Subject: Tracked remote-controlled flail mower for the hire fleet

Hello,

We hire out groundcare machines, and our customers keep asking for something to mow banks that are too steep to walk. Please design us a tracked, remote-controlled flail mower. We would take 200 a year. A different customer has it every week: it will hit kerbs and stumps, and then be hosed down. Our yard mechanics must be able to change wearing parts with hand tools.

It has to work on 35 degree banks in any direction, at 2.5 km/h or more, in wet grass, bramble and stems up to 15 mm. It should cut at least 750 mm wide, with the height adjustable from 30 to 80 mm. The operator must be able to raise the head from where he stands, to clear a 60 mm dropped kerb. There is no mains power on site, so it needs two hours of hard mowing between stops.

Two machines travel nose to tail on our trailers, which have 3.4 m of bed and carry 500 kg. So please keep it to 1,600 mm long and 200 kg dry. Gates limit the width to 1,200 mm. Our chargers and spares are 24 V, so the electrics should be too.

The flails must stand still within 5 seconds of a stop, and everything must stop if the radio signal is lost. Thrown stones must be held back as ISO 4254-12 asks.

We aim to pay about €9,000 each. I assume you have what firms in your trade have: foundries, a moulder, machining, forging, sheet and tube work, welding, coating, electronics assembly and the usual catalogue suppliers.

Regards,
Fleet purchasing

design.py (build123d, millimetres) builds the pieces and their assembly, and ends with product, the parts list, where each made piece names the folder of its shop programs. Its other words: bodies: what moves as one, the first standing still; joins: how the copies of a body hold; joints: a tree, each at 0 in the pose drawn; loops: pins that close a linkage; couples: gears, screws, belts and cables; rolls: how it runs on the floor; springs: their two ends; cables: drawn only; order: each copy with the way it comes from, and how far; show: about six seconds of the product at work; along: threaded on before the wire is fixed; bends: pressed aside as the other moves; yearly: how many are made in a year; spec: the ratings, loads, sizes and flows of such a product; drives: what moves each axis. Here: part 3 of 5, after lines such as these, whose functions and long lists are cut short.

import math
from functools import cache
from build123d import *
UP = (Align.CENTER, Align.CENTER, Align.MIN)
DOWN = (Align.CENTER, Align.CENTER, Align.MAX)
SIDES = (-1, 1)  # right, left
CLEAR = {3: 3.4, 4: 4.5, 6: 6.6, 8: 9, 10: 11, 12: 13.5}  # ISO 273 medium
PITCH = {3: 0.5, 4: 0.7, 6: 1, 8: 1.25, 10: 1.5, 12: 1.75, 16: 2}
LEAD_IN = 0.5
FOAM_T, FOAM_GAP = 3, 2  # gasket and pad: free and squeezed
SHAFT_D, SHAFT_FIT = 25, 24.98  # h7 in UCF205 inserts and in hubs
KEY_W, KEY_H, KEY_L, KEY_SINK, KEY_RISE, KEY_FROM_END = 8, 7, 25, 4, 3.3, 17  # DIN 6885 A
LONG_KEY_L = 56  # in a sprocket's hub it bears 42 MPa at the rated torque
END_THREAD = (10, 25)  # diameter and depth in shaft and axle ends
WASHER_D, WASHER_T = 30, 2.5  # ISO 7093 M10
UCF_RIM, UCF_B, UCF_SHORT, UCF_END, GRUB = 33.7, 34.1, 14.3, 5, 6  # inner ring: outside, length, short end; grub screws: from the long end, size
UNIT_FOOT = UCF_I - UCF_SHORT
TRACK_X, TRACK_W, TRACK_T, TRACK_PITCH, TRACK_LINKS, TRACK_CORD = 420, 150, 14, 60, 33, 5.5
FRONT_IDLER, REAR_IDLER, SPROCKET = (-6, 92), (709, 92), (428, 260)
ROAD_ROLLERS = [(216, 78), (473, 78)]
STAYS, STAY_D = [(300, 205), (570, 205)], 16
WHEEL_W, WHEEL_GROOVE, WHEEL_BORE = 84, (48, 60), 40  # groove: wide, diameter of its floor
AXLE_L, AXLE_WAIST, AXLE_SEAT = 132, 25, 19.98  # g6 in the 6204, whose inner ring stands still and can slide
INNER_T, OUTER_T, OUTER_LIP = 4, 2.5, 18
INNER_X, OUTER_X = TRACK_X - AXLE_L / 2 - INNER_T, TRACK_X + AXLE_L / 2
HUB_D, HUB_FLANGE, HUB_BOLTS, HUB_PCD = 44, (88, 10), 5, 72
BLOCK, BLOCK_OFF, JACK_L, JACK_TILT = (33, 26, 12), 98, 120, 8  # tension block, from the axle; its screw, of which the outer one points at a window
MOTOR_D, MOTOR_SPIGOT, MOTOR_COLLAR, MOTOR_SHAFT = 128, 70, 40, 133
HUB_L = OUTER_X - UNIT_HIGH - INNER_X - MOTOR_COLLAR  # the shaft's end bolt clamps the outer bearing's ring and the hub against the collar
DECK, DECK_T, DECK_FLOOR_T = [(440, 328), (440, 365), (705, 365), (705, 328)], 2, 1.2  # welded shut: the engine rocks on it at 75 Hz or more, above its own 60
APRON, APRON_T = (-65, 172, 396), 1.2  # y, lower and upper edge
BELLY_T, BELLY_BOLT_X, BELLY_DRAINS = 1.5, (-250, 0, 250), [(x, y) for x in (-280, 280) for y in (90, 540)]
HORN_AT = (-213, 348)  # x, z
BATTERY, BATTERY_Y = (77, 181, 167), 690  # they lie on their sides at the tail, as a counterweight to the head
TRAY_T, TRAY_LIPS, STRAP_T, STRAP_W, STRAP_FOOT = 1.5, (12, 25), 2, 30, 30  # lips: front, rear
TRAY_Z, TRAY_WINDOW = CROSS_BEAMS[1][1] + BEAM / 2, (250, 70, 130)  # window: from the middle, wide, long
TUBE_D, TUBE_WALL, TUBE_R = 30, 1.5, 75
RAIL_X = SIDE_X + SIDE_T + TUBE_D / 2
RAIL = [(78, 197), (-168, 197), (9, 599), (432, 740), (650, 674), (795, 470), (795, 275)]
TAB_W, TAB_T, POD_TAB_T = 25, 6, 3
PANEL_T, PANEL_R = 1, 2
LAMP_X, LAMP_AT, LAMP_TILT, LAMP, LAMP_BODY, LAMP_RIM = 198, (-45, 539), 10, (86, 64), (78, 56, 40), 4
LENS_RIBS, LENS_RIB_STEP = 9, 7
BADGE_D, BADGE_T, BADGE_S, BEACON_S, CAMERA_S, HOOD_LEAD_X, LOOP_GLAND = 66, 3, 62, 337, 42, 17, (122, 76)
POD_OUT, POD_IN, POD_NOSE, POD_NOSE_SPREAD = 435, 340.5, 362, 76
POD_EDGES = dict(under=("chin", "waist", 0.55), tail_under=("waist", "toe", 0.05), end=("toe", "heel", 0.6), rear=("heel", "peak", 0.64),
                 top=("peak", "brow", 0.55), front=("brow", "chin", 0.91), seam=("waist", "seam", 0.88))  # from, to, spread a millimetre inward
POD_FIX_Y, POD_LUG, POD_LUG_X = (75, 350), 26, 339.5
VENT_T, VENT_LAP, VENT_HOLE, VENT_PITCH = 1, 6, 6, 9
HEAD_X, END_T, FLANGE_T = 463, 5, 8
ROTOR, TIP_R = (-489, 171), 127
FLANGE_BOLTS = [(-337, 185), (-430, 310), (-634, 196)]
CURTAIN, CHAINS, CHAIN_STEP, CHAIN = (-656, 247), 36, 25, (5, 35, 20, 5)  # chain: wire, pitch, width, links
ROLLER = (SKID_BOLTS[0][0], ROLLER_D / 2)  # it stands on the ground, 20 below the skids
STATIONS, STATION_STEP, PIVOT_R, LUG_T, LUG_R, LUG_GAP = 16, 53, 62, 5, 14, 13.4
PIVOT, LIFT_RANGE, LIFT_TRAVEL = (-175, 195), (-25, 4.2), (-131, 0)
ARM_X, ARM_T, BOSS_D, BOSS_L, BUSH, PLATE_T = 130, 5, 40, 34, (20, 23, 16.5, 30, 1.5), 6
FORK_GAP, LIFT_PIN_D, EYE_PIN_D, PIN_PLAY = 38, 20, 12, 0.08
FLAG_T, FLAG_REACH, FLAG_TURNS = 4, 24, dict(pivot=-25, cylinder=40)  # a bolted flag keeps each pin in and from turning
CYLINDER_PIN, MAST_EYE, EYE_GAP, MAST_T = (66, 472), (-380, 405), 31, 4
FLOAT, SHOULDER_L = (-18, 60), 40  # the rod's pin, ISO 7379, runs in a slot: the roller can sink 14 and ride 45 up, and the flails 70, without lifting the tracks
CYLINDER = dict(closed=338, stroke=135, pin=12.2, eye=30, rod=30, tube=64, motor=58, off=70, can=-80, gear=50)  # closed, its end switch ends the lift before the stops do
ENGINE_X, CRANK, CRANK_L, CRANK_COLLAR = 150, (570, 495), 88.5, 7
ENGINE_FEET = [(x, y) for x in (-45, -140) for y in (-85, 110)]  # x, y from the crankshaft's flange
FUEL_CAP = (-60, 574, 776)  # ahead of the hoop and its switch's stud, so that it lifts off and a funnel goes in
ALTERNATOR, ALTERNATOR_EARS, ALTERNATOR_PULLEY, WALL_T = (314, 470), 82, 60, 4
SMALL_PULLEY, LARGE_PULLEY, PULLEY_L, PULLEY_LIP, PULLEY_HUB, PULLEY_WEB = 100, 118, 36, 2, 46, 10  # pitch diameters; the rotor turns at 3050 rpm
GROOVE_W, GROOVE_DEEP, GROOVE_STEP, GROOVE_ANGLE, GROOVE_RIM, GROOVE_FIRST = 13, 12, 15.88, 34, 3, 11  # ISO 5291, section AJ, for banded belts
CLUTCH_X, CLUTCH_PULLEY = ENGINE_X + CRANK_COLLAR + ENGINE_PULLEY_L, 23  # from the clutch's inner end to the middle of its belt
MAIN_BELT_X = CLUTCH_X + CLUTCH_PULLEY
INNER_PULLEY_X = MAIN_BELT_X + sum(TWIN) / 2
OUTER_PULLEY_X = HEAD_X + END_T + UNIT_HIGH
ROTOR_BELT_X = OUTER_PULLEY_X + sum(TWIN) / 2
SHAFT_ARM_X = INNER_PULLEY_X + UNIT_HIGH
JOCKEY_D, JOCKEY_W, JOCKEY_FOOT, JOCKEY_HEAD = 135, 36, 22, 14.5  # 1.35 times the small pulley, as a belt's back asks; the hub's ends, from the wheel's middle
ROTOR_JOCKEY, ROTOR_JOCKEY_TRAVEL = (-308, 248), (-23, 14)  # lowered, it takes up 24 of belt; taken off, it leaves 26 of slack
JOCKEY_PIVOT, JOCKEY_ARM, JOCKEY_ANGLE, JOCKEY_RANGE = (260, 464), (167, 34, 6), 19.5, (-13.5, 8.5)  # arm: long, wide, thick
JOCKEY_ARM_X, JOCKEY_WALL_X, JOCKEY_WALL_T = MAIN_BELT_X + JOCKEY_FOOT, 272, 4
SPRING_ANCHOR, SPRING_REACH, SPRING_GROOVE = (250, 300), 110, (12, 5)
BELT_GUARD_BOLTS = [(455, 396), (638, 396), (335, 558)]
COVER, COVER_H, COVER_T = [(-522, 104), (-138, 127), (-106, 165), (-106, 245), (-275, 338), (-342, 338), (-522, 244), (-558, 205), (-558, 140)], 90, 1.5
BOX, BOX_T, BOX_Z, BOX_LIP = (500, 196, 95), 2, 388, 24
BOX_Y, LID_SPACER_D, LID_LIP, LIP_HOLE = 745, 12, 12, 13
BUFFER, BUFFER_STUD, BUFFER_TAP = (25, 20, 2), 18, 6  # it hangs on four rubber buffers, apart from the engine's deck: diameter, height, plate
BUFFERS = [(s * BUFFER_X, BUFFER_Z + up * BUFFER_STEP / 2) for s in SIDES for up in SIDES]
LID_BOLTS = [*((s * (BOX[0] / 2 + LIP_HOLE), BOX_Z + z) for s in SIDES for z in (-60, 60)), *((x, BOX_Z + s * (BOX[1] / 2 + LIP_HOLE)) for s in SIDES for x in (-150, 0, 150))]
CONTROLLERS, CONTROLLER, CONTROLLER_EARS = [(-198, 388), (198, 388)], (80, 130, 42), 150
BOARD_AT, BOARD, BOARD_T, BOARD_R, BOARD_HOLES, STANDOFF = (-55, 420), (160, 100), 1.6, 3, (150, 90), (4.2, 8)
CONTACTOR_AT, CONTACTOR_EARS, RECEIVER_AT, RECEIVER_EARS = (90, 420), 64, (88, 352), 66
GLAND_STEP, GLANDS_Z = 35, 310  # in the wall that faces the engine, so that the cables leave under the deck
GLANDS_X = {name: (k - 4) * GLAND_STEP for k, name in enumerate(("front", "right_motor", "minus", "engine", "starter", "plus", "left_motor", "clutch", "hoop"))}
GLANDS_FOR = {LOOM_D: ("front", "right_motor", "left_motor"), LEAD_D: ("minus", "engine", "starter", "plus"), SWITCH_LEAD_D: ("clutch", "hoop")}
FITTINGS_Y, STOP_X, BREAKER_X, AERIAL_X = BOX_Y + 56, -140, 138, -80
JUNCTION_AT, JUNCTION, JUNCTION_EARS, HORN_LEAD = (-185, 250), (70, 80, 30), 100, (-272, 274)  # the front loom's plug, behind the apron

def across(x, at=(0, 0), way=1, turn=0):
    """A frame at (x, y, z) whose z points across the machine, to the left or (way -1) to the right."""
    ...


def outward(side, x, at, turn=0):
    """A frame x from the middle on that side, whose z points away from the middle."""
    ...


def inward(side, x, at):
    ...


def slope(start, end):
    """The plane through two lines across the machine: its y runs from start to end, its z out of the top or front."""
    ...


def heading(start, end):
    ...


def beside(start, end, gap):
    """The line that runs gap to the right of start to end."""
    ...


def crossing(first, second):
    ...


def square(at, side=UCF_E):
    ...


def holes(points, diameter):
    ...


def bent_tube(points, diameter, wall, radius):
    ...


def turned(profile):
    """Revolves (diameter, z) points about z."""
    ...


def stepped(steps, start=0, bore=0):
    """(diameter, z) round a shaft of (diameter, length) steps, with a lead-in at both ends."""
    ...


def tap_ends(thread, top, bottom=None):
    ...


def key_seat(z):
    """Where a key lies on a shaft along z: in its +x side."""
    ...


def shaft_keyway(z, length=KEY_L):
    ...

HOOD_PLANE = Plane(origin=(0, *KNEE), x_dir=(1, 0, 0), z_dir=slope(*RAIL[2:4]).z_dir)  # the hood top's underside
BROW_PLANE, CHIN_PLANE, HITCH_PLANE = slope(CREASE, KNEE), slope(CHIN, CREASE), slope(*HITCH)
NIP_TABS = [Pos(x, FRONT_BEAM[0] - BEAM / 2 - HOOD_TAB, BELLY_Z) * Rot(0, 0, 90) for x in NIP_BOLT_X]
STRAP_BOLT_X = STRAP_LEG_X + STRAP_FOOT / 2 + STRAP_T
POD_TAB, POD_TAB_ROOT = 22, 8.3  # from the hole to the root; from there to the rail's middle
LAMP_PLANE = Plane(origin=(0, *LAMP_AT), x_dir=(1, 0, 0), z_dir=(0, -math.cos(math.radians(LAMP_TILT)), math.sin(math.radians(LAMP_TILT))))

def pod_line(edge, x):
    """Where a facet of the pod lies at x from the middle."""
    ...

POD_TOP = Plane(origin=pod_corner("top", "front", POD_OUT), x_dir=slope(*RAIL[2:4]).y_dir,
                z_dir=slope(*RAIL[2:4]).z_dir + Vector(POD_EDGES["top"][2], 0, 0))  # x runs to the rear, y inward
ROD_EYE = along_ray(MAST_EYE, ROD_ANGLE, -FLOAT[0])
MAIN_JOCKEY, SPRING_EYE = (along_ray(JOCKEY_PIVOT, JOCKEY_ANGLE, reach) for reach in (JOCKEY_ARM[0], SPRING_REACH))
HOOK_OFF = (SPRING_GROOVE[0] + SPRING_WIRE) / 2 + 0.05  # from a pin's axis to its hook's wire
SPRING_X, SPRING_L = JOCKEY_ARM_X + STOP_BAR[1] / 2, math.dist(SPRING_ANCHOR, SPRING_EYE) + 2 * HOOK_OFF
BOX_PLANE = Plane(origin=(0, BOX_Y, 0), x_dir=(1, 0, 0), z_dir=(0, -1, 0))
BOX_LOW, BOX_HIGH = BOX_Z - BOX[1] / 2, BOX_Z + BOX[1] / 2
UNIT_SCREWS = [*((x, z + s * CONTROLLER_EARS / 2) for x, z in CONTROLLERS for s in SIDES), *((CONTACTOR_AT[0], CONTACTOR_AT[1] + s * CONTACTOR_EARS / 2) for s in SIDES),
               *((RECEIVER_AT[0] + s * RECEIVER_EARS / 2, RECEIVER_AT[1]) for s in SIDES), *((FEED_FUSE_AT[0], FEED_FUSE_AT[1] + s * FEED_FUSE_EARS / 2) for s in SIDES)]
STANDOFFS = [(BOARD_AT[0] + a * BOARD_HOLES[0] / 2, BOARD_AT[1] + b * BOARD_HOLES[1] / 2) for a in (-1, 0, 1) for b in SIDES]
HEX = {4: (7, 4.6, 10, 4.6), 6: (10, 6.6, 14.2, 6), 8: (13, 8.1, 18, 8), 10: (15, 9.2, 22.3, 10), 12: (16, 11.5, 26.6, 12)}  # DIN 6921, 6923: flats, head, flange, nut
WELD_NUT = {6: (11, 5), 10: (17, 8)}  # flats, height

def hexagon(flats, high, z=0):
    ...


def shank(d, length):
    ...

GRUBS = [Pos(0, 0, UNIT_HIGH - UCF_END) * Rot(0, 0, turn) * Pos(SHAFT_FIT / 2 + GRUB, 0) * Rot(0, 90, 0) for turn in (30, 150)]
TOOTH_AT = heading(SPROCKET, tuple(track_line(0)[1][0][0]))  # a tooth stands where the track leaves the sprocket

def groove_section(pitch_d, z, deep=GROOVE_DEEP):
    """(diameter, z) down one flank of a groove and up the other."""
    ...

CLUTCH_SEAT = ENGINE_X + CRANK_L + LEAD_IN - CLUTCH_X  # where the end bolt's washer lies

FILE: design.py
def make_jockey_wheel():
    half = [(20.1, 12.05), (20.1, 14), (38, 14), (42, 3), (JOCKEY_D - 10, 3), (JOCKEY_D - 7, JOCKEY_W / 2), (JOCKEY_D, JOCKEY_W / 2)]
    return turned([(26.1, 12.05), *half, *((d, -z) for d, z in half[::-1]), (26.1, -12.05)])


def make_gearmotor():
    with BuildPart() as motor:
        add(turned([(0, -265), (96, -265), (104, -258), (104, -220), (106, -220), (106, -92), (MOTOR_D, -88), (MOTOR_D, -4), (MOTOR_D - 8, 0),
                    (MOTOR_SPIGOT, 0), (MOTOR_SPIGOT, INNER_T), (30.1, INNER_T), (30.1, -50), (0, -50)]))  # brake, motor, reducer
        with Locations((0, 0, -156)):
            with PolarLocations(56, 24):
                Box(12, 3, 122)  # fins
        with Locations(*square((0, 0))):
            Cylinder(5, 20, align=DOWN, mode=Mode.SUBTRACT)
    return motor.part


SPROCKET_KEY = MOTOR_COLLAR + HUB_L / 2


def make_gearmotor_shaft():
    with BuildPart() as shaft:
        add(turned(stepped([(30, 50 + MOTOR_COLLAR), (SHAFT_FIT, MOTOR_SHAFT - MOTOR_COLLAR)], -50)))
        add(shaft_keyway(SPROCKET_KEY, LONG_KEY_L), mode=Mode.SUBTRACT)
        tap_ends(END_THREAD, MOTOR_SHAFT)
    return shaft.part


def actuator_case(closed, stroke, pin, eye, rod, tube, motor, off, can, gear):
    """The rear pin lies along x at the origin and the rod points to +z; the motor lies at -y, forward or (can < 0) backward."""
    low, top = eye / 2 + 6, closed - eye - 4
    with BuildPart() as case:
        with BuildSketch(Plane.XY.offset(low)):
            with Locations((0, -off / 2)):
                SlotCenterToCenter(off, max(tube, motor) + 4, 90)
        extrude(amount=gear)
        fillet(case.edges().group_by(Axis.Z)[0] + case.edges().group_by(Axis.Z)[-1], 2)
        Box(eye, eye, low + 2, align=UP)
        Cylinder(eye / 2, eye, rotation=(0, 90, 0))
        Cylinder(pin / 2, eye, rotation=(0, 90, 0), mode=Mode.SUBTRACT)
        add(turned([(0, low + gear), (tube, low + gear), (tube, top - 6), (tube - 10, top), (0, top)]))
        with Locations((0, -off, low + gear * (can > 0) + can / 2)):
            Cylinder(motor / 2 - 1, abs(can))
        with Locations((0, 0, low + 8)):
            Cylinder(rod / 2 + 0.05, closed, align=UP, mode=Mode.SUBTRACT)
    return case.part


def actuator_rod(closed, stroke, pin, eye, rod, **_):
    """The front pin lies along x at the origin."""
    inside = closed - eye / 2 - 14
    with BuildPart() as bar:
        add(turned(stepped([(rod, inside + rod / 2)], -inside)))
        Cylinder(pin / 2, 2 * rod, rotation=(0, 90, 0), mode=Mode.SUBTRACT)
    return bar.part


CYLINDER_OUTLET, CYLINDER_NIPPLE = 160, 138  # where the lead leaves the lift cylinder's tube, and where its screw is greased


def make_lift_cylinder():
    top = CYLINDER["tube"] / 2
    with BuildPart() as case:
        add(actuator_case(**CYLINDER))
        with Locations((0, top - 4, CYLINDER_OUTLET)):
            Cylinder(9, 10, rotation=(-90, 0, 0), align=UP)
        with Locations((0, top - 4, CYLINDER_NIPPLE)):
            Cylinder(7, 5, rotation=(-90, 0, 0), align=UP)
    return case.part


def make_grease_nipple():  # DIN 71412 A
    with BuildPart() as nipple:
        add(hexagon(9, 3))
        add(turned([(0, 3), (6.5, 3), (4.8, 6.5), (6.5, 8.5), (4, 11), (0, 11)]))
    return nipple.part


CRANK_Z = CRANK[1] - DECK[1][1]
BARREL = Plane(origin=(-78, 0, CRANK_Z), x_dir=(1, 0, 0), z_dir=(0, math.cos(math.radians(25)), math.sin(math.radians(25))))
TANK_Z = 262
OIL_TUBE = [(-130, 80, 40), (-130, 124, 40), (-320, 124, 52), (-320, 124, 255)]  # its mouth stands free beside the tank, for a funnel and the dipstick


def make_engine_block():
    """The feet lie on z = 0 and the crankshaft's flange on x = 0; the cylinder leans to the rear."""
    with BuildPart() as engine:
        with Locations((-82, 0, 18)):
            Box(148, 184, 208, align=UP)  # crankcase
        fillet(engine.edges().filter_by(Axis.X), 26)
        with Locations((-92, 12, 0)):
            Box(130, 230, 20, align=UP)
        with Locations(*ENGINE_FEET):
            Cylinder(5, 20, align=UP, mode=Mode.SUBTRACT)
        with Locations(BARREL.location):
            Cylinder(50, 175, align=UP)
            with Locations(*[(0, 0, 104 + 10 * k) for k in range(7)]):
                Box(126, 122, 3)  # fins
            with Locations((0, 0, 188)):
                Box(120, 110, 34)  # head
            with Locations((0, 0, 220)):
                Box(100, 80, 32)  # valve cover
        with Locations((-50, 185, 220), (-130, 175, 220)):
            Cylinder(17, 60, align=UP)  # exhaust and inlet pipes
        with Locations(*[(x, y, 205) for x in (-35, -130) for y in (-55, 55)]):
            Box(22, 28, TANK_Z - 205, align=UP)  # tank brackets
        with Locations(Location((-8, 0, CRANK_Z), (0, 90, 0))):
            Cylinder(68, 8, align=UP)
            Cylinder(30.1 / 2, 100, mode=Mode.SUBTRACT)
        with Locations(Location((-100, -112, 196), (0, 90, 0))):
            Cylinder(34, 112)  # starter motor
        add(bent_tube(OIL_TUBE, 20, 1.5, 28))
        with Locations(OIL_TUBE[-1]):
            Cylinder(16, 24)  # oil filler's cap
    return engine.part


def make_engine_silencer():
    with BuildPart() as silencer:
        with Locations((-50, 222, 280)):
            Box(130, 120, 84, align=UP)
        fillet(silencer.edges().filter_by(Axis.X), 14)
        with Locations(*[(-50, 282, 300 + 11 * k) for k in range(5)]):
            Box(100, 6, 5, mode=Mode.SUBTRACT)  # louvres of the heat shield
        with Locations(Location((10, 235, 322), (0, 90, 0))):
            Cylinder(13, 40, align=UP)  # tail pipe
            Cylinder(11, 40, align=UP, mode=Mode.SUBTRACT)
    return silencer.part


def make_engine_covers():
    with BuildPart() as covers:
        with BuildSketch(Plane.YZ.offset(-156)):
            with Locations((0, CRANK_Z)):
                Circle(108)
                Rectangle(180, 120, rotation=25, align=(Align.MIN, Align.CENTER))  # leads air to the cylinder
        extrude(amount=-88)
        with Locations(Location((-244, 0, CRANK_Z), (0, -90, 0))):
            Cylinder(92, 46, align=UP)  # recoil starter
            with PolarLocations(62, 12):
                with Locations((0, 0, 46)):
                    Box(38, 10, 12, mode=Mode.SUBTRACT)
        with Locations((-186, 215, 280)):
            Box(124, 120, 74, align=UP)  # air cleaner
        with Locations((-200, 180, 170)):
            Box(70, 44, 112, align=UP)  # carburettor
        fillet(covers.faces().sort_by(Axis.Z)[-1].edges(), 14)
    return covers.part


CAP_AT = (FUEL_CAP[0] - ENGINE_X, FUEL_CAP[1] - CRANK[0], FUEL_CAP[2] - DECK[1][1])


def make_fuel_tank():
    with BuildPart() as tank:
        with BuildSketch(Plane.XY.offset(TANK_Z)):
            with Locations((-125, 4)):
                RectangleRounded(310, 290, 36)
        extrude(amount=CAP_AT[2] - 31 - TANK_Z)
        fillet(tank.faces().sort_by(Axis.Z)[-1].edges(), 22)
        with Locations((*CAP_AT[:2], CAP_AT[2] - 26)):
            Cylinder(24, 20, align=DOWN)  # filler neck
    return tank.part


def make_fuel_cap():
    with BuildPart() as cap:
        Cylinder(30, 26, align=DOWN)
        fillet(cap.edges().group_by(Axis.Z)[-1], 5)
        with PolarLocations(33, 10):
            Cylinder(5, 26, align=DOWN, mode=Mode.SUBTRACT)
    return cap.part


CRANK_KEY = CRANK_COLLAR + 2 + LONG_KEY_L / 2


def make_crankshaft():
    with BuildPart() as shaft:
        add(turned(stepped([(30, 58 + CRANK_COLLAR), (SHAFT_FIT, CRANK_L - CRANK_COLLAR)], -58)))
        add(shaft_keyway(CRANK_KEY, LONG_KEY_L), mode=Mode.SUBTRACT)
        tap_ends(END_THREAD, CRANK_L)
    return shaft.part


def make_alternator():
    with BuildPart() as body:
        add(turned([(0, -132), (100, -132), (124, -112), (124, -74), (130, -74), (130, -48), (124, -48), (124, -14), (104, 0), (46, 0), (46, 14), (17.1, 14), (17.1, -40), (0, -40)]))
        with BuildSketch():
            SlotCenterToCenter(2 * ALTERNATOR_EARS, 26, 90)
            holes([(0, 0)], 30)
            holes([(0, s * ALTERNATOR_EARS) for s in SIDES], 8)
        extrude(amount=-14)
        with Locations((0, 0, -94), (0, 0, -30)):
            with PolarLocations(62, 14):
                Box(8, 9, 24, mode=Mode.SUBTRACT)  # cooling slots
    return body.part


def make_alternator_pulley():
    z, rim = WALL_T + CRANK_COLLAR + GROOVE_FIRST, ALTERNATOR_PULLEY + 2 * GROOVE_RIM
    return turned([(0, -40), (17, -40), (17, z - 8), (rim, z - 8), *groove_section(ALTERNATOR_PULLEY, z), (rim, z + 8), (22, z + 8), (22, z + 13), (0, z + 13)])


# ---------------------------------------------------------------- bought: electrics

TERMINALS = [(s * 24, BATTERY[1] / 2 - 14) for s in SIDES]


def make_battery():
    with BuildPart() as battery:
        Box(*BATTERY, align=UP)
        fillet(battery.edges().filter_by(Axis.Z), 4)
        with Locations(*[(x, y, BATTERY[2]) for x, y in TERMINALS]):
            Box(30, 30, 28, mode=Mode.SUBTRACT)
            with Locations((0, 0, -14)):
                Cylinder(6, 10, align=UP)
            with Locations((0, 0, -4)):
                Cylinder(3, 10, align=DOWN, mode=Mode.SUBTRACT)
    return battery.part


def make_battery_fuse():
    with BuildPart() as fuse:
        Box(22, 22, 24, align=UP)
        stud(8)
    return fuse.part


def make_grommet():
    """Its groove lies in a 10 hole, from z = 0 to the sheet's thickness."""
    return turned([(4, -2), (10, -2), (11.4, -0.6), (11.4, 0), (10, 0), (10, APRON_T), (15, APRON_T), (15, APRON_T + 2), (4, APRON_T + 2)])


def make_standoff():
    d, high = STANDOFF
    return turned([(0, 0), (d, 0), (d, high), (3, high), (3, BOX_T), (0, BOX_T)])


def stud(length, z=0):
    with Locations((0, 0, z)):
        add(shank(6, length))


def make_lamp_body():
    with BuildPart() as lamp:
        with BuildSketch():
            RectangleRounded(*LAMP, 14)
        extrude(amount=-LAMP_RIM)
        with BuildSketch():
            RectangleRounded(*LAMP_BODY[:2], 10)
        extrude(amount=-LAMP_BODY[2])
        with BuildSketch():
            RectangleRounded(LAMP[0] - 10, LAMP[1] - 10, 9)
        extrude(amount=-LAMP_RIM, mode=Mode.SUBTRACT)
        stud(12, -LAMP_BODY[2])
    return lamp.part


def make_lamp_glass():
    with BuildPart() as glass:
        with BuildSketch(Plane.XY.offset(-LAMP_RIM)):
            RectangleRounded(LAMP[0] - 10, LAMP[1] - 10, 9)
        extrude(amount=LAMP_RIM + 3)
        fillet(glass.edges().group_by(Axis.Z)[-1], 2.5)
        with Locations((0, 0, 8.5)):
            with GridLocations(LENS_RIB_STEP, 0, LENS_RIBS, 1):
                Cylinder(6, LAMP[1] - 20, rotation=(90, 0, 0), mode=Mode.SUBTRACT)  # flutes
    return glass.part


UPRIGHT = Rot(-heading(*RAIL[2:4]), 0, 0)  # on the sloping hood
BEACON_D, BEACON_FOOT, BEACON_H = 62, 13, 28
SPOUT_L = 6  # the moulded relief that takes the lead through the hood


def lead_spout():
    with Locations((HOOD_LEAD_X, 0)):
        Cylinder(3.8, SPOUT_L, align=DOWN)


def make_beacon_base():
    with BuildPart() as base:
        with Locations(UPRIGHT):
            Cylinder(BEACON_D / 2 - 1, 2 * BEACON_FOOT)
        split(bisect_by=Plane.XY)
        stud(12)
        lead_spout()
    return base.part


def make_beacon_lens():
    with BuildPart() as lens:
        Cylinder(BEACON_D / 2, BEACON_H, align=UP)
        fillet(lens.edges().group_by(Axis.Z)[-1], 6)
    return lens.part


def make_camera():
    with BuildPart() as camera:
        with Locations(UPRIGHT * Pos(0, 0, 14)):
            Box(76, 58, 56, align=UP)
        fillet(camera.edges(), 12)
        with Locations(UPRIGHT * Pos(0, -29, 42)):
            Box(50, 3, 30, mode=Mode.SUBTRACT)  # window
        Cylinder(23, 24, align=UP)
        stud(12)
        lead_spout()
    return camera.part


def make_horn():
    with BuildPart() as horn:
        add(turned([(0, 0), (30, 0), (34, 10), (74, 12), (74, 22), (66, 22), (62, 17), (24, 17), (22, 21), (0, 21)]))
        stud(12)
    return horn.part


HOOP_STUD = 65


def make_hoop_switch():
    """It sits astride the hoop, whose middle line is x."""
    with BuildPart() as switch:
        with Locations((0, 0, 6)):
            Box(46, 38, 62, align=UP)
        fillet(switch.edges(), 6)
        Cylinder(TUBE_D / 2, 50, rotation=(0, 90, 0), mode=Mode.SUBTRACT)
        stud(HOOP_STUD, TUBE_D / 2 + 1)
        with Locations(Location((-20, 0, 44), (0, -140, 0))):
            Box(8, 18, 30, align=UP)  # lever
    return switch.part


def eared_unit(size, ears):
    """A case with a screw ear at each end of its y."""
    with BuildPart() as unit:
        Box(*size, align=UP)
        fillet(unit.edges().filter_by(Axis.Z), 3)
        with BuildSketch():
            SlotCenterToCenter(ears, 16, 90)
            holes([(0, s * ears / 2) for s in SIDES], CLEAR[4])
        extrude(amount=2)
    return unit.part


def make_motor_controller():
    with BuildPart() as controller:
        add(eared_unit(CONTROLLER, CONTROLLER_EARS))
        with Locations((0, 0, CONTROLLER[2])):
            with GridLocations(10, 0, 7, 1):
                Box(5, CONTROLLER[1], 10, mode=Mode.SUBTRACT)
    return controller.part


def make_contactor():
    with BuildPart() as contactor:
        add(eared_unit((46, 46, 52), CONTACTOR_EARS))
        with GridLocations(24, 0, 2, 1):
            Cylinder(4, 68, align=UP)
    return contactor.part


def make_receiver():
    return eared_unit((32, 50, 16), RECEIVER_EARS)


def panel_body(d, profile, bore=0, length=13):
    """A fitting for one hole in a panel: its collar seats on z = 0."""
    return turned([(bore, -length), (d, -length), (d, 0), *profile, (bore, profile[-1][1])])


@cache
def panel_nut(d, flats):
    with BuildPart() as nut:
        add(hexagon(flats, 5))
        Hole(d / 2)
    return nut.part

@cache
def gland(d, flats, bore):
    with BuildPart() as body:
        add(panel_body(d, [(flats - 2, 0), (flats - 2, 0.9 * flats), (bore + 3, 1.08 * flats)], bore, 8))
        with BuildSketch(Plane.XY, Plane.XY.offset(0.4 * flats)):
            RegularPolygon(flats / 2, 6, major_radius=False)
            holes([(0, 0)], bore)
        extrude(amount=0.28 * flats)
    return body.part


def make_breather():
    return panel_body(12, [(17, 0), (17, 5), (15, 7)], length=10)


def make_stop_body():
    with BuildPart() as body:
        add(panel_body(22, [(29.5, 0), (29.5, 11)]))
        Box(15, 15, 40, align=DOWN)  # contacts
    return body.part


def make_stop_head():
    with BuildPart() as head:
        add(turned([(0, 11), (18, 11), (18, 20), (40, 20), (40, 39), (0, 39)]))
        fillet(head.edges().group_by(Axis.Z)[-1], 9.5)
    return head.part


def make_breaker():
    """It goes in from behind the panel, on which z = 0 seats."""
    with BuildPart() as breaker:
        Box(34, 38, 42, align=DOWN)
        Cylinder(11, 13, align=UP)
        Box(19, 7, 32, align=UP)  # key
    return breaker.part


def make_aerial():
    with BuildPart() as aerial:
        add(turned([(0, 0), (14, 0), (14, 14), (10, 22), (7, 110), (0, 112)]))
        stud(12)
    return aerial.part


# ---------------------------------------------------------------- places


def laid(origin, x_dir, z_dir):
    return Plane(origin=origin, x_dir=x_dir, z_dir=z_dir).location


def turned_over(place, depth=0):
    """The frame that faces the other way, depth below place."""
    return place * Pos(0, 0, -depth) * Rot(180, 0, 0)


def aimed(x, start, end, at):
    """An actuator's frame: pins across the machine, z from start to end."""
    return Pos(x, *at) * Rot(heading(start, end) - 90, 0, 0)


def in_box(at, turn=0):
    return laid((at[0], BOX_Y + BOX_T, at[1]), (-1, 0, 0), (0, 1, 0)) * Rot(0, 0, turn)


def pod_fixings():
    """The holes by which a pod hangs on its rail, each with the way to the root of its lug and of its tab."""
    def lug_line(edge):
        spread = POD_EDGES[edge][2]
        return beside(*pod_line(edge, POD_LUG_X + TAB_T), -PANEL_T * math.hypot(1, spread) - POD_LUG + 0.02)
    square_to_top = heading(*RAIL[2:4]) + 90
    tail = crossing(lug_line("rear"), beside(*RAIL[4:6], POD_TAB + POD_TAB_ROOT))
    return [*((crossing(lug_line("top"), ((y, 0), (y, 1))), square_to_top, square_to_top) for y in POD_FIX_Y),
            (tail, heading(*pod_line("rear", POD_OUT)) - 90, heading(*RAIL[4:6]) + 90)]


def on_panel(plane, x, along, depth):
    """A tab under a panel's screw, its root toward the rail."""
    return plane.location * Pos(x, along, -depth - TAB_T) * Rot(0, 0, 0 if x > 0 else 180)


IDLERS, POD_FIXINGS = [FRONT_IDLER, REAR_IDLER], pod_fixings()
WHEELS = [(s, at) for s in SIDES for at in (*IDLERS, *ROAD_ROLLERS)]
WHEEL_ENDS = [across(s * TRACK_X + end * WHEEL_W / 2, at, end) for s, at in WHEELS for end in SIDES]
SPROCKET_AXES = [across(s * INNER_X, SPROCKET, s) * Rot(0, 0, TOOTH_AT if s > 0 else 180 - TOOTH_AT) for s in SIDES]
JACKS = [Pos(s * TRACK_X + end * (AXLE_L - BLOCK[0]) / 2, *FRONT_IDLER) * Rot(JACK_TILT * (end == s) - 90, 0, 0) for s in SIDES for end in (-s, s)]
PLATE_BOLTS = [(s, at, WASHER_T * (at == FRONT_IDLER)) for s in SIDES for at in (*IDLERS, *ROAD_ROLLERS, *STAYS)]
SPROCKET_UNITS = [inward(s, OUTER_X, SPROCKET) for s in SIDES]
HEAD_UNITS = [outward(-1, HEAD_X + END_T, ROTOR), outward(1, HEAD_X + END_T, ROTOR), outward(1, HEAD_X + END_T, PIVOT), across(SHAFT_ARM_X, PIVOT, -1)]
SPROCKET_ENDS = [outward(s, OUTER_X - UNIT_FOOT, SPROCKET) for s in SIDES]
FLAILS = [across((k - (STATIONS - 1) / 2) * STATION_STEP, ROTOR, turn=45 * (k // 2) + 180 * (k % 2)) * Pos(PIVOT_R, 0, 0) for k in range(STATIONS)]  # a double helix
FLAIL_PINS = [place * Rot(180 * (k >= STATIONS / 2), 0, 0) for k, place in enumerate(FLAILS)]  # the bolts' heads face the middle
ENGINE = Pos(ENGINE_X, CRANK[0], DECK[1][1])
PULLEYS = [across(ENGINE_X + CRANK_COLLAR, CRANK, turn=90), across(INNER_PULLEY_X, PIVOT, -1, 90), *(across(OUTER_PULLEY_X, at, turn=90) for at in (PIVOT, ROTOR))]
CLUTCH = across(CLUTCH_X, CRANK)
PULLEY_ENDS = [CLUTCH * Pos(0, 0, CLUTCH_SEAT), *(place * Pos(0, 0, PULLEY_L) for place in PULLEYS[1:])]
PULLEY_KEYS = [place * key_seat(PULLEY_L - LEAD_IN - KEY_FROM_END).location for place in PULLEYS[1:]]
LONG_KEYS = [*(place * key_seat(SPROCKET_KEY).location for place in SPROCKET_AXES), PULLEYS[0] * key_seat(CRANK_KEY - CRANK_COLLAR).location]
JOCKEYS = [across(MAIN_BELT_X, MAIN_JOCKEY, -1), across(ROTOR_BELT_X, ROTOR_JOCKEY)]
JOCKEY_PIN = across(JOCKEY_WALL_X, JOCKEY_PIVOT, -1)
SPRING = aimed(SPRING_X, SPRING_ANCHOR, SPRING_EYE, SPRING_ANCHOR) * Pos(0, 0, -HOOK_OFF) * Rot(0, 0, 90)
BELT_GUARD_X = JOCKEY_WALL_X + JOCKEY_WALL_T + COVER_T
PINS = [outward(-1, ARM_X - FORK_GAP / 2 - PLATE_T, PIVOT, 180 - FLAG_TURNS["pivot"]), outward(1, ARM_X - FORK_GAP / 2 - PLATE_T, PIVOT, FLAG_TURNS["pivot"]),
        across(-EYE_GAP / 2 - PLATE_T, CYLINDER_PIN, turn=FLAG_TURNS["cylinder"])]
FLOAT_PIN = across(SHOULDER_L / 2, ROD_EYE)
CYLINDER_PLACE = aimed(0, CYLINDER_PIN, MAST_EYE, CYLINDER_PIN)
LAMPS = [LAMP_PLANE.location * Pos(s * LAMP_X, 0) for s in SIDES]
BEACON, CAMERA = (HOOD_PLANE.location * Pos(0, s, PANEL_T) for s in (BEACON_S, CAMERA_S))
HORN = laid((HORN_AT[0], APRON[0], HORN_AT[1]), (1, 0, 0), (0, -1, 0))
VENT_PLACES = [laid(*(Vector(-v.X, v.Y, v.Z) for v in (POD_TOP.offset(-PANEL_T).origin, POD_TOP.x_dir, -POD_TOP.z_dir))), POD_TOP.offset(-PANEL_T - VENT_T).location]
STOP, BREAKER, AERIAL = (Pos(x, FITTINGS_Y, BOX_HIGH) for x in (STOP_X, BREAKER_X, AERIAL_X))
GLANDS = {d: [BOX_PLANE.location * Pos(GLANDS_X[name], GLANDS_Z) for name in names] for d, names in GLANDS_FOR.items()}
BREATHER = turned_over(Pos(0, FITTINGS_Y, BOX_LOW))
BUFFER_PLACES = [BOX_PLANE.location * Pos(*at) for at in BUFFERS]
JUNCTION_PLACE = laid((JUNCTION_AT[0], APRON[0] + APRON_T, JUNCTION_AT[1]), (0, 0, 1), (0, 1, 0))
JUNCTION_SCREWS = [JUNCTION_PLACE * Pos(0, s * JUNCTION_EARS / 2) for s in SIDES]
LID = BOX_PLANE.location * Pos(0, BOX_Z, -BOX[2] - FOAM_GAP)
RAIL_CAPS = [aimed(s * RAIL_X, before, end, end) for s in SIDES for before, end in (RAIL[1::-1], RAIL[-2:])]
TRAY_TOP = TRAY_Z + TRAY_T
BATTERIES = [laid((0, BATTERY_Y, TRAY_TOP + BATTERY[0] / 2), (0, 0, s), (s, 0, 0)) for s in SIDES]
BATTERY_FUSE = BATTERIES[1] * Pos(*TERMINALS[1], BATTERY[2] - 4)
STRAP_BOLTS = [Pos(s * STRAP_BOLT_X, BATTERY_Y, TRAY_TOP + STRAP_T) for s in SIDES]
PANEL_GLAND = CHIN_PLANE.location * Pos(*LOOP_GLAND)
CURTAIN_ROD_L = 960


# ---------------------------------------------------------------- pieces

S235, S355, DC01, C45, WEAR, ALU_SHEET = "mild steel S235", "structural steel S355", "steel DC01", "steel C45", "wear steel 450 HB", "aluminium 5052-H32"
BLACK, WHITE, ZINC = "#26272a paint", "#f1f1ec paint", "zinc steel"


def made(material, finish, names):
    return {name: {"folder": name.lower().replace(" ", "_"), "material": material, "finish": finish} for name in names.split(", ")}


def same(entry, names):
    return dict.fromkeys(names.split(", "), entry)


def bought(name, material, finish, grams, *threads):
    return {"bought": name, "material": material, "finish": finish, "grams": grams, **({"threads": list(threads)} if threads else {})}


def thread(male, d, top, bottom, at=(0, 0), pitch=None):
    return {"male": male, "d": d, "pitch": pitch or PITCH[d], "from": [*at, top], "to": [*at, bottom]}


def bolts(d, length, names, finish=ZINC):
    grams = round({6: 5.2, 8: 11, 10: 17.5, 12: 30}[d] + 0.005 * d * d * length, 1)
    return same(bought(f"hex flange bolt M{d} x {length}, class 8.8, zinc plated, DIN 6921, with thread lock", "steel, class 8.8", finish, grams,
                       thread(True, d, -max(2 * PITCH[d], length - 2 * d - 6), -length)), names)


def nuts(d, names):
    return same(bought(f"serrated flange nut M{d}, class 8, zinc plated, DIN 6923", "steel, class 8", ZINC, {4: 1.2, 6: 3.6, 8: 7.9, 10: 13}[d], thread(False, d, 0, HEX[d][3])), names)


def weld_nuts(d, names):
    return same(bought(f"hexagon weld nut M{d}, DIN 929", "mild steel", BLACK, {6: 2.9, 10: 10}[d], thread(False, d, 0, WELD_NUT[d][1])), names)


def bearing_unit(name, finish, places):
    unit = "sealed self-aligning ball bearing in a square flange, UCF205 size, bore 25, 14 kN"
    grubs = [{"male": False, "d": GRUB, "pitch": PITCH[GRUB], **{end: list((p * Pos(0, 0, z)).position) for end, z in (("from", -1.6), ("to", -GRUB))}} for p in places]
    return {f"{name} housing": bought(unit, "cast iron", finish, 640), f"{name} outer ring": bought(unit, "bearing steel 100Cr6 with rubber seals", "blackened steel", 105),
            f"{name} inner ring": bought(unit, "bearing steel 100Cr6", "bright steel", 86, *grubs)}


def belt(name, grams):
    return {**bought(name, "rubber", "black rubber", grams), "flexible": True}


def panel_fitting(unit, names, d, length, finish, grams):
    body, nut = names
    return {body: bought(unit, "pa6", finish, grams, thread(True, d, 0, -length, pitch=1.5)),
            nut: bought(f"nylon locknut M{d} x 1.5", "pa6", "black plastic", 3 if d > 12 else 1, thread(False, d, 0, 5, pitch=1.5))}


BALL_BEARING = "sealed deep groove ball bearing 6204-2RS, 20 x 47 x 14"
GEARMOTOR = "brushless motor 24 V 800 W with planetary gearbox 35:1, 84 rpm, 75 N m, IP65, with Hall encoder and 6 N m spring brake"
PETROL_ENGINE = "four-stroke petrol motor 302 cc, 7.5 kW at 3600 rpm, 20 N m, shaft 25, electric start 24 V with relay, 10 l tank, low-oil sensor"
GENERATOR = "alternator 28 V 55 A with regulator and pulley"
LIFT_ACTUATOR = "electric linear actuator 24 V 120 W, 3000 N, 10 mm/s, stroke 135, IP65, self-locking, with end switches and potentiometer"
CLUTCH_BRAKE = "electromagnetic mower clutch and brake 24 V 50 W, 80 N m, spring brake 6 N m, bore 25, steel pulley 100 with 2 grooves AJ"
RUBBER_BUFFER = "rubber buffer 25 x 20, kind B, M6, 40 Shore A"
JOCKEY = "flat belt idler 135 x 36 on two sealed ball bearings, bore 10"
HEADLAMP, BEACON_LAMP = "LED work lamp 24 V 12 W, IP67, M6 stud", "amber LED beacon 24 V 3 W, IP65, M6 stud"
STOP_BUTTON, MAIN_BREAKER = "mushroom emergency stop switch 24 V 6 A, 2 NC, IP65, for a 22 mm hole", "battery isolator and circuit breaker 32 V 100 A, with auxiliary contact, IP65, 22 mm panel hole"
STUD = thread(True, 6, 0, -12)

PIECES = {
    **made(S355, BLACK, "Chassis side, Track pad, Pivot lug, Cylinder lug, Alternator wall, Jockey wall, Inner track plate, Tension block, Jockey arm, Pulley guard, Head shell, End plate, "
                        "Drive plate, End flange, Hitch plate, Lift arm, Lift boss, Mast, Countershaft arm, Skid, Skid web, Roller stub, Rotor tube, Free stub, Drive stub, Flail lug, "
                        "Push bar, Roller bracket, Roller guide, Curtain backstop, Lift stop, Spring pin"),
    **made(S235, BLACK, "Cross beam, Chassis beam, Engine deck, Apron, Battery tray, Battery strap, Side rail, Cross tube, Rear hoop, Bumper, Cage foot, Hood tab, Panel strip, Pod tab, Side guard, "
                        "Front bar, Shaft guard, Wrap ring, Wrap disc, Roller tube, Roller hub, Push bar sleeve, Push screen, Push foot, Hood bearer, Deck channel, Deck floor, Nip guard, Nip cheek, Box bracket"),
    "Jockey boss": {"folder": "lift_boss", "material": S355, "finish": BLACK}, "Belly tab": {"folder": "hood_tab", "material": S235, "finish": BLACK},
    "Nip tab": {"folder": "hood_tab", "material": S235, "finish": BLACK},
    **made(S235, WHITE, "Right track plate, Left track plate, Pod lug, Lamp bracket"),
    **made(DC01, WHITE, "Hood top, Front panel, Right pod, Left pod, Right pod tail, Left pod tail"),
    **made(DC01, "#55585c paint", "Front vent, Rear vent"),
    **made(C45, ZINC, "Wheel axle, Sprocket hub, Countershaft"), **made(C45, "blackened steel", "Flail sleeve"),
    **made(S355, ZINC, "Lift pin, Cylinder pin, Jockey pin, Pin flag"),
    **made(S235, ZINC, "Track stay, Jockey spacer, Cover post, Bearing cup"), **made("spring steel", ZINC, "Jockey spring"),
    **made(WEAR, BLACK, "Sprocket"),
    **made("alloy steel 42CrMo4", "blackened steel", "Straight blade, Y blade"),
    **made("PA6", "black plastic", "Idler, Road roller"),
    **made(ALU_SHEET, BLACK, "Control box, Control box end, Control box lid, Belt cover, Engine belt guard, Belly plate, Nip pan"),
    **made("ASA", "#f1f1ec plastic", "Lamp bezel"),
    **made("acrylic", "#2b3140 plastic", "Badge"),
    **made("foam", "black rubber", "Lid gasket"),
    **made("FR4", "green plastic", "Control board"),

    **bolts(6, 10, "Pod bolt, Hood bolt, Panel bolt, Flag bolt", "blackened steel"), **bolts(6, 8, "Buffer bolt"), **bolts(6, 12, "Strap bolt, Lid bolt, Belt guard bolt, Belly bolt, Nip bolt"),
    **bolts(8, 12, "Cage bolt"), **bolts(8, 16, "Cover bolt, Drive plate bolt"), **bolts(8, 20, "Sprocket bolt, Alternator bolt, Cover post bolt"),
    **bolts(8, 25, "Push foot bolt", "blackened steel"), **bolts(8, 50, "Push bar bolt", "blackened steel"), **bolts(10, 25, "Sprocket end bolt", "blackened steel"),
    **bolts(10, 20, "Gearmotor bolt, Engine bolt, Skid bolt"), **bolts(10, 25, "Inner axle bolt, Outer axle bolt, Pulley bolt"),
    **bolts(10, 30, "Sprocket bearing bolt, Head bearing bolt, Roller bolt, Clutch stop bolt"), **bolts(10, 55, "Main jockey bolt"), **bolts(12, 20, "Track frame bolt"),
    **nuts(4, "Unit nut, Junction nut"), **nuts(6, "Horn nut, Aerial nut, Lamp nut, Hood nut, Hoop switch nut"), **nuts(8, "Curtain nut, Push bar nut"),
    **nuts(10, "Sprocket bearing nut, Jockey nut, Roller nut"), **weld_nuts(6, "Strap nut, Belt guard nut"), **weld_nuts(10, "Skid nut, Head bearing nut, Clutch stop nut"),
    "Tension screw": {"bought": f"ISO4017 M10x{JACK_L}"}, "Tension nut": {"bought": "ISO4032 M10"}, "Rotor jockey bolt": {"bought": "ISO4017 M10x90"},
    "Flail bolt": {"bought": "ISO4017 M10x40"}, **same({"bought": "ISO7040 M10"}, "Flail nut, Float nut"), "Curtain rod": {"bought": f"ROD M8x{CURTAIN_ROD_L}"},
    "Stub bolt": {"bought": "ISO4017 M16x25"}, "Stub washer": {"bought": "ISO7089 M16"}, **same({"bought": "CLINCH M6"}, "Box nut, Lid nut"),
    "Junction screw": {"bought": "ISO7045 M4x12"}, "Board screw": {"bought": "ISO7045 M3x6"}, "Grub screw": {"bought": "ISO4026 M6x6"},
    "Standoff": bought("blind self-clinching standoff M3 x 8, for a 4.2 hole", "steel", ZINC, 0.6, thread(False, 3, STANDOFF[1], BOX_T)),
    "Unit stud": bought("flush self-clinching stud M4 x 12, for a 4 hole", "steel", ZINC, 1.1, thread(True, 4, -2.5, -12)),
    "Buffer stud plate": bought(RUBBER_BUFFER, "steel", ZINC, 11.3, thread(True, 6, 0, -BUFFER_STUD)), "Buffer rubber": bought(RUBBER_BUFFER, "rubber", "black rubber", 8.8),
    "Buffer nut plate": bought(RUBBER_BUFFER, "steel", ZINC, 8.4, thread(False, 6, BUFFER[1], BUFFER[1] - BUFFER_TAP)),
    "Aerial seal": bought("sealing washer 14 x 6 x 1.2, EPDM", "rubber", "black rubber", 0.2), "Breaker seal": bought("sealing washer 28 x 22 x 1.2, EPDM", "rubber", "black rubber", 0.4),
    "Lid spacer": bought("spacer ring 12 x 6.6 x 2, aluminium", "aluminium", "aluminium", 0.4),
    "Grommet": bought("rubber grommet for a 10 hole and a 4 cable, EPDM", "rubber", "black rubber", 0.5),
    **same(bought(BALL_BEARING, "bearing steel 100Cr6", "bright steel", 72), "Wheel bearing outer ring, Roller bearing outer ring"),
    **same(bought(BALL_BEARING, "bearing steel 100Cr6", "bright steel", 34), "Wheel bearing inner ring, Roller bearing inner ring"),
    **bearing_unit("Sprocket bearing", BLACK, []), **bearing_unit("Head bearing", "#2f4f48 paint", GRUBS),
    **same(bought("shaft circlip DIN 471 20 x 1.2, groove 19 x 1.3", "spring steel", "blackened spring steel", 1.3), "Wheel circlip, Jockey circlip"),
    **same(bought("large or penny washer ISO7093 M10, 30 x 2.5, zinc steel", "mild steel", ZINC, 12.2), "Axle washer, Pulley washer, Float washer"),
    "Sprocket washer": bought("large or penny washer ISO7093 M10, 30 x 2.5, black steel", "mild steel", "blackened steel", 12.2),
    "Key": bought("parallel key DIN6885 A 8 x 7 x 25, steel C45", "steel C45", "bright steel", 10.2), "Long key": bought("parallel key DIN6885 A 8 x 7 x 56, steel C45", "steel C45", "bright steel", 23.9),
    **same(bought("flanged plain bush 20 x 23 x 16.5, flange 30, plastic", "filled pa6 with solid lubricant", "dark grey plastic", 3.1), "Lift bush, Jockey bush"),
    "Float pin": bought(f"shoulder screw 12 x {SHOULDER_L}, M10, ISO 7379, 12.9", "alloy steel 12.9", "blackened steel", 61, thread(True, 10, -2, -16)),
    "Rail cap": bought("ribbed end plug for tube 30 x 1.5", "HDPE", "black plastic", 4), "Push bar cap": bought("ribbed end plug for tube 25 x 2.5", "HDPE", "black plastic", 3),
    "Battery pad": bought("self-adhesive EPDM foam tape 30 x 3", "foam", "black rubber", 4),
    "Curtain chain": bought("link chain DIN5685-C 5 x 35, 5 links, 160 kg, zinc-plated", "mild steel", "blackened steel", 75),

    "Rubber track": belt(f"rubber track {TRACK_W} x {TRACK_PITCH} x {TRACK_LINKS}, steel cord and cores", 7000),
    "Main belt": belt("banded cogged V-belt 2/AX76, 13 x 8, 2 ribs, pitch length 1960", 520), "Rotor belt": belt("banded cogged V-belt 2/AX37, 13 x 8, 2 ribs, pitch length 970", 250),
    "Alternator belt": belt("cogged V-belt AX29, 13 x 8, pitch length 767", 79),
    **{name: bought(f"cast iron V-belt pulley {d}, {grooves}, bore 25 with keyway", "cast iron", "blackened steel", grams) for name, d, grooves, grams in
       (("Engine pulley", SMALL_PULLEY, "1 groove A", 840), ("Countershaft pulley", LARGE_PULLEY, "2 grooves AJ", 1490), ("Rotor pulley", SMALL_PULLEY, "2 grooves AJ", 1170))},
    "Clutch rotor": bought(CLUTCH_BRAKE, "steel", ZINC, 2300), "Clutch field": bought(CLUTCH_BRAKE, "steel and copper", BLACK, 1100),
    "Jockey hub": bought(JOCKEY, "steel", ZINC, 90), "Jockey wheel": bought(JOCKEY, "pa6-gf30", "black plastic", 230),
    "Travel gearmotor": bought(GEARMOTOR, "aluminium and steel", BLACK, 6300, *(thread(False, 10, 0, -20, at) for at in square((0, 0)))),
    "Gearmotor shaft": bought(GEARMOTOR, "steel", "bright steel", 850, thread(False, 10, MOTOR_SHAFT, MOTOR_SHAFT - END_THREAD[1])),
    "Engine": bought(PETROL_ENGINE, "cast aluminium", "aluminium", 17500, *(thread(False, 10, 0, 20, at) for at in ENGINE_FEET)),
    "Engine covers": bought(PETROL_ENGINE, "pressed steel", BLACK, 2800), "Engine silencer": bought(PETROL_ENGINE, "steel", "blackened steel", 1700),
    "Fuel tank": bought(PETROL_ENGINE, "steel", "#a82430 paint", 1900), "Fuel cap": bought(PETROL_ENGINE, "pa6", "#c42a3a plastic", 50),
    "Crankshaft": bought(PETROL_ENGINE, "forged steel", "steel", 620, thread(False, 10, CRANK_L, CRANK_L - END_THREAD[1])),
    "Alternator": bought(GENERATOR, "cast aluminium", "aluminium", 3900, *(thread(False, 8, 0, -14, (0, s * ALTERNATOR_EARS)) for s in SIDES)),
    "Alternator pulley": bought(GENERATOR, "steel", ZINC, 350),
    "Lift actuator": bought(LIFT_ACTUATOR, "aluminium and zinc", "#34363a paint", 2300), "Lift actuator rod": bought(LIFT_ACTUATOR, "stainless steel", "chrome", 600),
    "Lift actuator nipple": bought(LIFT_ACTUATOR, "steel", ZINC, 3),
    "Battery": bought("sealed lead-acid battery 12 V 20 Ah", "ABS case", "black plastic", 5900, *(thread(False, 6, BATTERY[2] - 4, BATTERY[2] - 14, at) for at in TERMINALS)),
    "Battery fuse": bought("battery terminal fuse 58 V 125 A in its holder, M6", "pa6", "red plastic", 45, thread(True, 6, 0, -8)),
    "Feed fuse": bought("blade fuse 32 V 20 A in its covered holder", "pa6", "black plastic", 20),
    "Motor controller": bought("brushless motor controller 24 V 40 A, 80 A peak, with Hall inputs and brake output", "aluminium", "aluminium", 480),
    "Main contactor": bought("DC contactor 100 A, coil 24 V 8 W", "pa6", "black plastic", 260),
    "Junction box": bought("sealed junction box with a 9-way plug, 32 V 15 A, IP67", "pa6", "black plastic", 110),
    "Radio receiver": bought("2.4 GHz radio receiver 5 V, 10 channels, SBUS, with fail-safe", "ABS", "black plastic", 20),
    "Aerial": bought("2.4 GHz whip aerial, M6 stud", "TPU", "black plastic", 20, STUD),
    "Horn": bought("disc horn 24 V 36 W, M6 stud", "steel", BLACK, 190, STUD),
    "Headlamp": bought(HEADLAMP, "cast aluminium", BLACK, 220, thread(True, 6, -LAMP_BODY[2], -LAMP_BODY[2] - 12)), "Headlamp glass": bought(HEADLAMP, "PC", "#b9c6d2 plastic", 30),
    "Beacon": bought(BEACON_LAMP, "PC", "#d9a066 plastic", 60, STUD), "Beacon lens": bought(BEACON_LAMP, "PC", "#ff8a14 plastic", 30),
    "Camera": bought("driving camera 24 V 4 W with 5.8 GHz video link, IP67, M6 stud", "ABS", "black plastic", 180, STUD),
    "Hoop stop switch": bought("lever stop switch 24 V 3 A, 1 NC and 1 NO, IP65, for 30 mm tube, M6 stud", "pa6", "#9c2a36 plastic", 100, thread(True, 6, -10, TUBE_D / 2 + 1 - HOOP_STUD)),
    **panel_fitting("sealing cable gland with M20 x 1.5 thread, for 10 to 14 mm", ("Cable gland", "Gland nut"), 20, 8, "black plastic", 13),
    **same(bought("sealing cable gland with M20 x 1.5 thread, for 6 to 10 mm", "pa6", "black plastic", 14, thread(True, 20, 0, -8, pitch=1.5)), "Lead gland, Switch lead gland"),
    **panel_fitting("sealing cable gland with M16 x 1.5 thread, for 5 to 10 mm", ("Panel gland", "Panel gland nut"), 16, 8, "black plastic", 8),
    **panel_fitting("membrane breather with M12 x 1.5 thread, IP67", ("Breather", "Breather nut"), 12, 10, "black plastic", 3),
    **panel_fitting(STOP_BUTTON, ("Emergency stop button", "Emergency stop nut"), 22, 13, "yellow plastic", 35),
    "Emergency stop head": bought(STOP_BUTTON, "pa6", "red plastic", 14),
    **panel_fitting(MAIN_BREAKER, ("Main breaker", "Main breaker nut"), 22, -13, "red plastic", 120),
}


# ---------------------------------------------------------------- bodies and joins


def one(names, k=1):
    """Copy k of each of the pieces."""
    return [f"{name}-{k}" for name in names.split(", ")]


def run(names, last, first=1):
    """Copies first to last of each of the pieces."""
    return [f"{name}-{k}" for name in names.split(", ") for k in range(first, last + 1)]


def share(names, k, each):
    """The k-th share of each pieces' copies, counted from 1."""
    return run(names, k * each, (k - 1) * each + 1)


HANDS = {1: "right", 2: "left"}
WHEEL_NAMES = {4 * k - 3 + i: (f"{hand} {name}", f"{piece}-{2 * k - 1 + i % 2}") for k, hand in HANDS.items()
               for i, (name, piece) in enumerate((("front idler", "Idler"), ("rear idler", "Idler"), ("front road roller", "Road roller"), ("rear road roller", "Road roller")))}
STATION_NUMBERS = range(1, STATIONS + 1)
BLADES = {f"flail {k}{letter}": (blade, FLAILS[k - 1].position) for k in STATION_NUMBERS for letter, blade in zip("abc", [f"Straight blade-{k}", *share("Y blade", k, 2)])}


def pulley_fixing(k):
    return [f"Key-{k - 1}" if k > 1 else "Long key-3", *one("Pulley washer, Pulley bolt", k)]


BODIES = {
    "chassis": ["Chassis side-1"],
    **{f"{hand} sprocket": [*one("Gearmotor shaft, Sprocket hub, Sprocket, Long key, Sprocket bearing inner ring, Sprocket washer, Sprocket end bolt", k), *share("Sprocket bolt", k, HUB_BOLTS)]
       for k, hand in HANDS.items()},
    **{name: [wheel, *share("Bearing cup, Wheel bearing outer ring", k, 2)] for k, (name, wheel) in WHEEL_NAMES.items()},
    "crankshaft": [*one("Crankshaft, Engine pulley, Clutch rotor"), *pulley_fixing(1)],
    "alternator": one("Alternator pulley"),
    "jockey arm": [*one("Jockey arm, Jockey boss, Jockey hub, Main jockey bolt, Jockey nut"), *run("Jockey bush", 2), "Spring pin-2"],
    "main jockey": one("Jockey wheel"),
    "lift actuator": one("Lift actuator, Lift actuator nipple"),
    "lift rod": one("Lift actuator rod"),
    "float": one("Float pin, Float washer, Float nut"),
    "head": [*one("Head shell, Front bar, End plate, End flange, Drive plate, Hitch plate, Countershaft arm, Shaft guard, Pulley guard, Belt cover, Curtain rod, Curtain backstop, Push bar, Push screen, "
                  "Rotor belt, Rotor jockey bolt, Jockey spacer"),
             *run("Lift arm, Lift boss, Mast, Wrap ring, Cover post, Cover post bolt, Cover bolt, Skid, Skid web, Skid bolt, Skid nut, Roller stub, Roller bracket, Roller bolt, Roller nut, "
                  "Roller bearing inner ring, Curtain nut, Push foot, Push bar bolt, Push foot bolt, Push bar cap, Push bar sleeve", 2),
             *run("Lift bush, Head bearing housing, Head bearing outer ring, Roller guide, Push bar nut", 4), *run("Head bearing bolt, Head bearing nut", 16),
             *run("Drive plate bolt", len(FLANGE_BOLTS)), *run("Curtain chain", CHAINS), *one("Jockey hub, Jockey nut", 2)],
    "countershaft": [*one("Countershaft, Countershaft pulley, Rotor pulley"), *pulley_fixing(2), *pulley_fixing(3), *run("Head bearing inner ring", 4, 3), *share("Grub screw", 2, 4)],
    "rotor": [*one("Rotor tube, Free stub, Drive stub, Stub washer, Stub bolt"), "Rotor pulley-2", *pulley_fixing(4), *run("Wrap disc, Head bearing inner ring", 2), *share("Grub screw", 1, 4),
              *run("Flail lug", 2 * STATIONS), *run("Flail sleeve, Flail bolt, Flail nut", STATIONS)],
    "rotor jockey": ["Jockey wheel-2"],
    "roller": ["Roller tube-1", *run("Roller hub, Roller bearing outer ring", 2)],
    **{name: [blade] for name, (blade, _) in BLADES.items()},
}


def joined(how, firsts, seconds):
    return [[a, b, how] for a in firsts for b in seconds]


def side_joins(k):
    """What is joined on the right (k = 1) or left (k = 2)."""
    hand = HANDS[k].capitalize()
    stub, end = ("Free stub-1", "End plate-1") if k == 1 else ("Drive stub-1", "Drive plate-1")
    return [
        *joined("weld", one("Chassis side", k), run("Cross beam, Chassis beam", 2) + one("Engine deck, Deck floor, Apron, Battery tray") + one("Box bracket", k)),
        *([pad, f"Cross beam-{i}", "weld"] for i, pad in enumerate(share("Track pad", k, 2), 1)),
        *joined("weld", ["Chassis beam-1", f"Lift stop-{k}"], share("Pivot lug", k, 2)), [f"Strap nut-{k}", "Battery strap-1", "weld"], [f"Cylinder lug-{k}", "Chassis beam-2", "weld"],
        [f"Tension block-{2 * k - 1}", f"Inner track plate-{k}", "weld"], [f"Tension block-{2 * k}", f"{hand} track plate-1", "weld"],
        *joined("weld", one("Side rail", k), [*one("Cross tube, Rear hoop, Bumper, Hood bearer"), *one("Side guard, Panel strip", k), *share("Cage foot", k, 2), *share("Pod tab", k, 3),
                                              *(f"Hood tab-{k + i}" for i in (0, 2, 4))]),
        *joined("weld", [f"{hand} pod-1"], [f"{hand} pod tail-1", *share("Pod lug", k, 3)[:2]]), [f"{hand} pod tail-1", f"Pod lug-{3 * k}", "weld"],
        *joined("glue", [f"{hand} pod-1"], one("Front vent, Rear vent", k)), [f"Lamp bracket-{k}", "Front panel-1", "weld"],
        *joined("weld", one("Head shell, Hitch plate"), one("Lift arm, Mast", k)), [f"Lift boss-{k}", f"Lift arm-{k}", "weld"],
        *joined("press", one("Lift boss", k), share("Lift bush", k, 2)), [f"Wrap ring-{k}", end, "weld"],
        *joined("weld", [stub], ["Rotor tube-1", f"Wrap disc-{k}"]),
        *joined("weld", one("Skid web", k), [*one("Skid, Skid nut", k), *share("Roller guide", k, 2), "Curtain backstop-1"]), [f"Roller stub-{k}", f"Roller bracket-{k}", "weld"],
        [f"Roller hub-{k}", "Roller tube-1", "weld"], [f"Roller bearing outer ring-{k}", f"Roller hub-{k}", "press"],
        # The plugs grip the tubes by soft ribs, which are left off
        *joined("press", one("Side rail", k), share("Rail cap", k, 2)), [f"Push bar cap-{k}", "Push bar-1", "press"], [f"Push bar sleeve-{k}", "Push bar-1", "weld"],
        *joined("weld", [end], share("Head bearing nut", k, 4)),
        [f"Push foot-{k}", "Push bar-1", "weld"], [f"Pin flag-{k}", f"Lift pin-{k}", "weld"], *joined("press", one("Control box end", k), share("Lid nut", k, 2)),
    ]


JOINS = [
    *side_joins(1), *side_joins(2),
    *joined("weld", one("Alternator wall, Jockey wall"), ["Engine deck-1", "Chassis beam-2"]), ["Battery tray-1", "Cross beam-2", "weld"], *joined("weld", ["Apron-1"], one("Nip guard, Nip cheek")),
    ["Nip cheek-1", "Nip guard-1", "weld"], *joined("weld", ["Chassis beam-1"], run("Nip tab", len(NIP_TABS))),
    *joined("weld", ["Engine deck-1"], one("Deck channel, Deck floor")), ["Deck floor-1", "Deck channel-1", "weld"], ["Pin flag-3", "Cylinder pin-1", "weld"],
    *(join for k, beam_copy in enumerate(["Chassis beam-1", *run("Cross beam", 2)], 1) for join in joined("weld", [beam_copy], share("Belly tab", k, len(BELLY_BOLT_X)))),
    *(join for k, (_, wheel) in WHEEL_NAMES.items() for join in (*joined("press", [wheel], share("Bearing cup", k, 2)),
                                                                 *joined("snap", one("Wheel axle", k), share("Wheel circlip", k, 2)))),
    *([*one("Bearing cup, Wheel bearing outer ring", k), "press"] for k in range(1, len(WHEEL_ENDS) + 1)),
    *joined("weld", ["Jockey arm-1"], ["Jockey boss-1", "Spring pin-2"]),
    *joined("weld", ["Jockey wall-1"], one("Jockey pin, Spring pin, Clutch stop nut") + run("Belt guard nut", len(BELT_GUARD_BOLTS))),
    *joined("press", ["Jockey boss-1"], run("Jockey bush", 2)), ["Jockey circlip-1", "Jockey pin-1", "snap"],
    # These are clinched: their knurled heads, which sink into the sheet, are left off
    *joined("press", ["Control box-1"], run("Standoff", len(STANDOFFS)) + run("Unit stud", len(UNIT_SCREWS)) + run("Box nut", len(BUFFERS)) + run("Lid nut", len(LID_BOLTS), 5)),
    *joined("glue", ["Control box lid-1"], run("Lid spacer", len(LID_BOLTS))), ["Grommet-1", "Apron-1", "snap"], ["Badge-1", "Front panel-1", "glue"],
    *joined("weld", ["Control box-1"], run("Control box end", 2)), ["Lid gasket-1", "Control box lid-1", "glue"], ["Battery pad-1", "Battery strap-1", "glue"],
    *joined("weld", one("Head shell, Front bar"), one("End plate, End flange")), *joined("weld", ["Head shell-1"], one("Front bar, Hitch plate, Countershaft arm")),
    *joined("weld", ["Countershaft arm-1"], one("Hitch plate, Shaft guard, Pulley guard") + share("Head bearing nut", 4, 4)), *joined("weld", ["Drive plate-1"], share("Head bearing nut", 3, 4)),
    ["Push screen-1", "Push bar-1", "weld"],
    *joined("weld", ["Rotor tube-1"], run("Flail lug", 2 * STATIONS)),
]


def hinge(name, on, at, x=0, moves=None, **more):
    return {"name": name, "type": "hinge", "on": on, "moves": moves or name, "at": [x, *at], "axis": [1, 0, 0], **more}


def along_rod(name, kind, on, travel, **more):
    return {"name": name, "type": kind, "on": on, "moves": name, "at": [0, *ROD_EYE], "axis": list(slope(CYLINDER_PIN, MAST_EYE).y_dir), "range": travel, **more}


JOINTS = [
    *(hinge(f"{hand} sprocket", "chassis", SPROCKET, s * TRACK_X) for s, hand in zip(SIDES, HANDS.values())),
    *(hinge(name, "chassis", at, s * TRACK_X) for (name, _), (s, at) in zip(WHEEL_NAMES.values(), WHEELS)),
    # The head rests on its roller and follows the ground; the rod's pin takes it along from the rear end of the slot
    hinge("lift", "chassis", PIVOT, moves="head", range=list(LIFT_RANGE), holds_by="load"),
    hinge("lift actuator", "chassis", CYLINDER_PIN), along_rod("lift rod", "slide", "lift actuator", list(LIFT_TRAVEL)),
    along_rod("float", "turn-slide", "head", {"slide": list(FLOAT)}, about=[1, 0, 0], holds_by="load"),
    hinge("crankshaft", "chassis", CRANK, ENGINE_X), hinge("alternator", "chassis", ALTERNATOR, ENGINE_X),
    hinge("jockey arm", "chassis", JOCKEY_PIVOT, JOCKEY_ARM_X, range=list(JOCKEY_RANGE), holds_by="load"), hinge("main jockey", "jockey arm", MAIN_JOCKEY, MAIN_BELT_X),
    hinge("countershaft", "head", PIVOT, SHAFT_ARM_X), hinge("rotor", "head", ROTOR), hinge("rotor jockey", "head", ROTOR_JOCKEY, ROTOR_BELT_X), hinge("roller", "head", ROLLER),
    *(hinge(name, "rotor", (at.Y, at.Z), at.X, slack=True, holds_by="load") for name, (_, at) in BLADES.items()),
]


# ---------------------------------------------------------------- order of assembly

RIGHT, LEFT, FRONT, REAR, BELOW, ABOVE = (Vector(v) for v in ((-1, 0, 0), (1, 0, 0), (0, -1, 0), (0, 1, 0), (0, 0, -1), (0, 0, 1)))
OUTSIDE = {1: RIGHT, 2: LEFT}

def put(copies, way=None, travel=60):
    return {"put": copies, **({} if way is None else {"from": list(way), "travel": travel})}


def put_by(copies, *moves):
    return {"put": copies, "path": [list(move) for move in moves]}


def group(name, *steps):
    return {"group": name, "steps": list(steps)}


def wound(copies):
    return {"put": copies, "in_place": "wound"}


def axis_of(place, local=(0, 0, 1)):
    return (place * Pos(*local)).position - place.position


def grub_steps(k):
    # The grub screws are only started here, and are tightened once the shaft lies in the ring
    return [put([copy], axis_of(HEAD_UNITS[k - 1] * grub), 20) for copy, grub in zip(share("Grub screw", k, 2), GRUBS)]


def pin_steps(k, pin, way):
    return [group(f"pin {k}", put([pin]), put(one("Pin flag", k), way)), put([f"@pin {k}"], way), put(one("Flag bolt", k), way)]
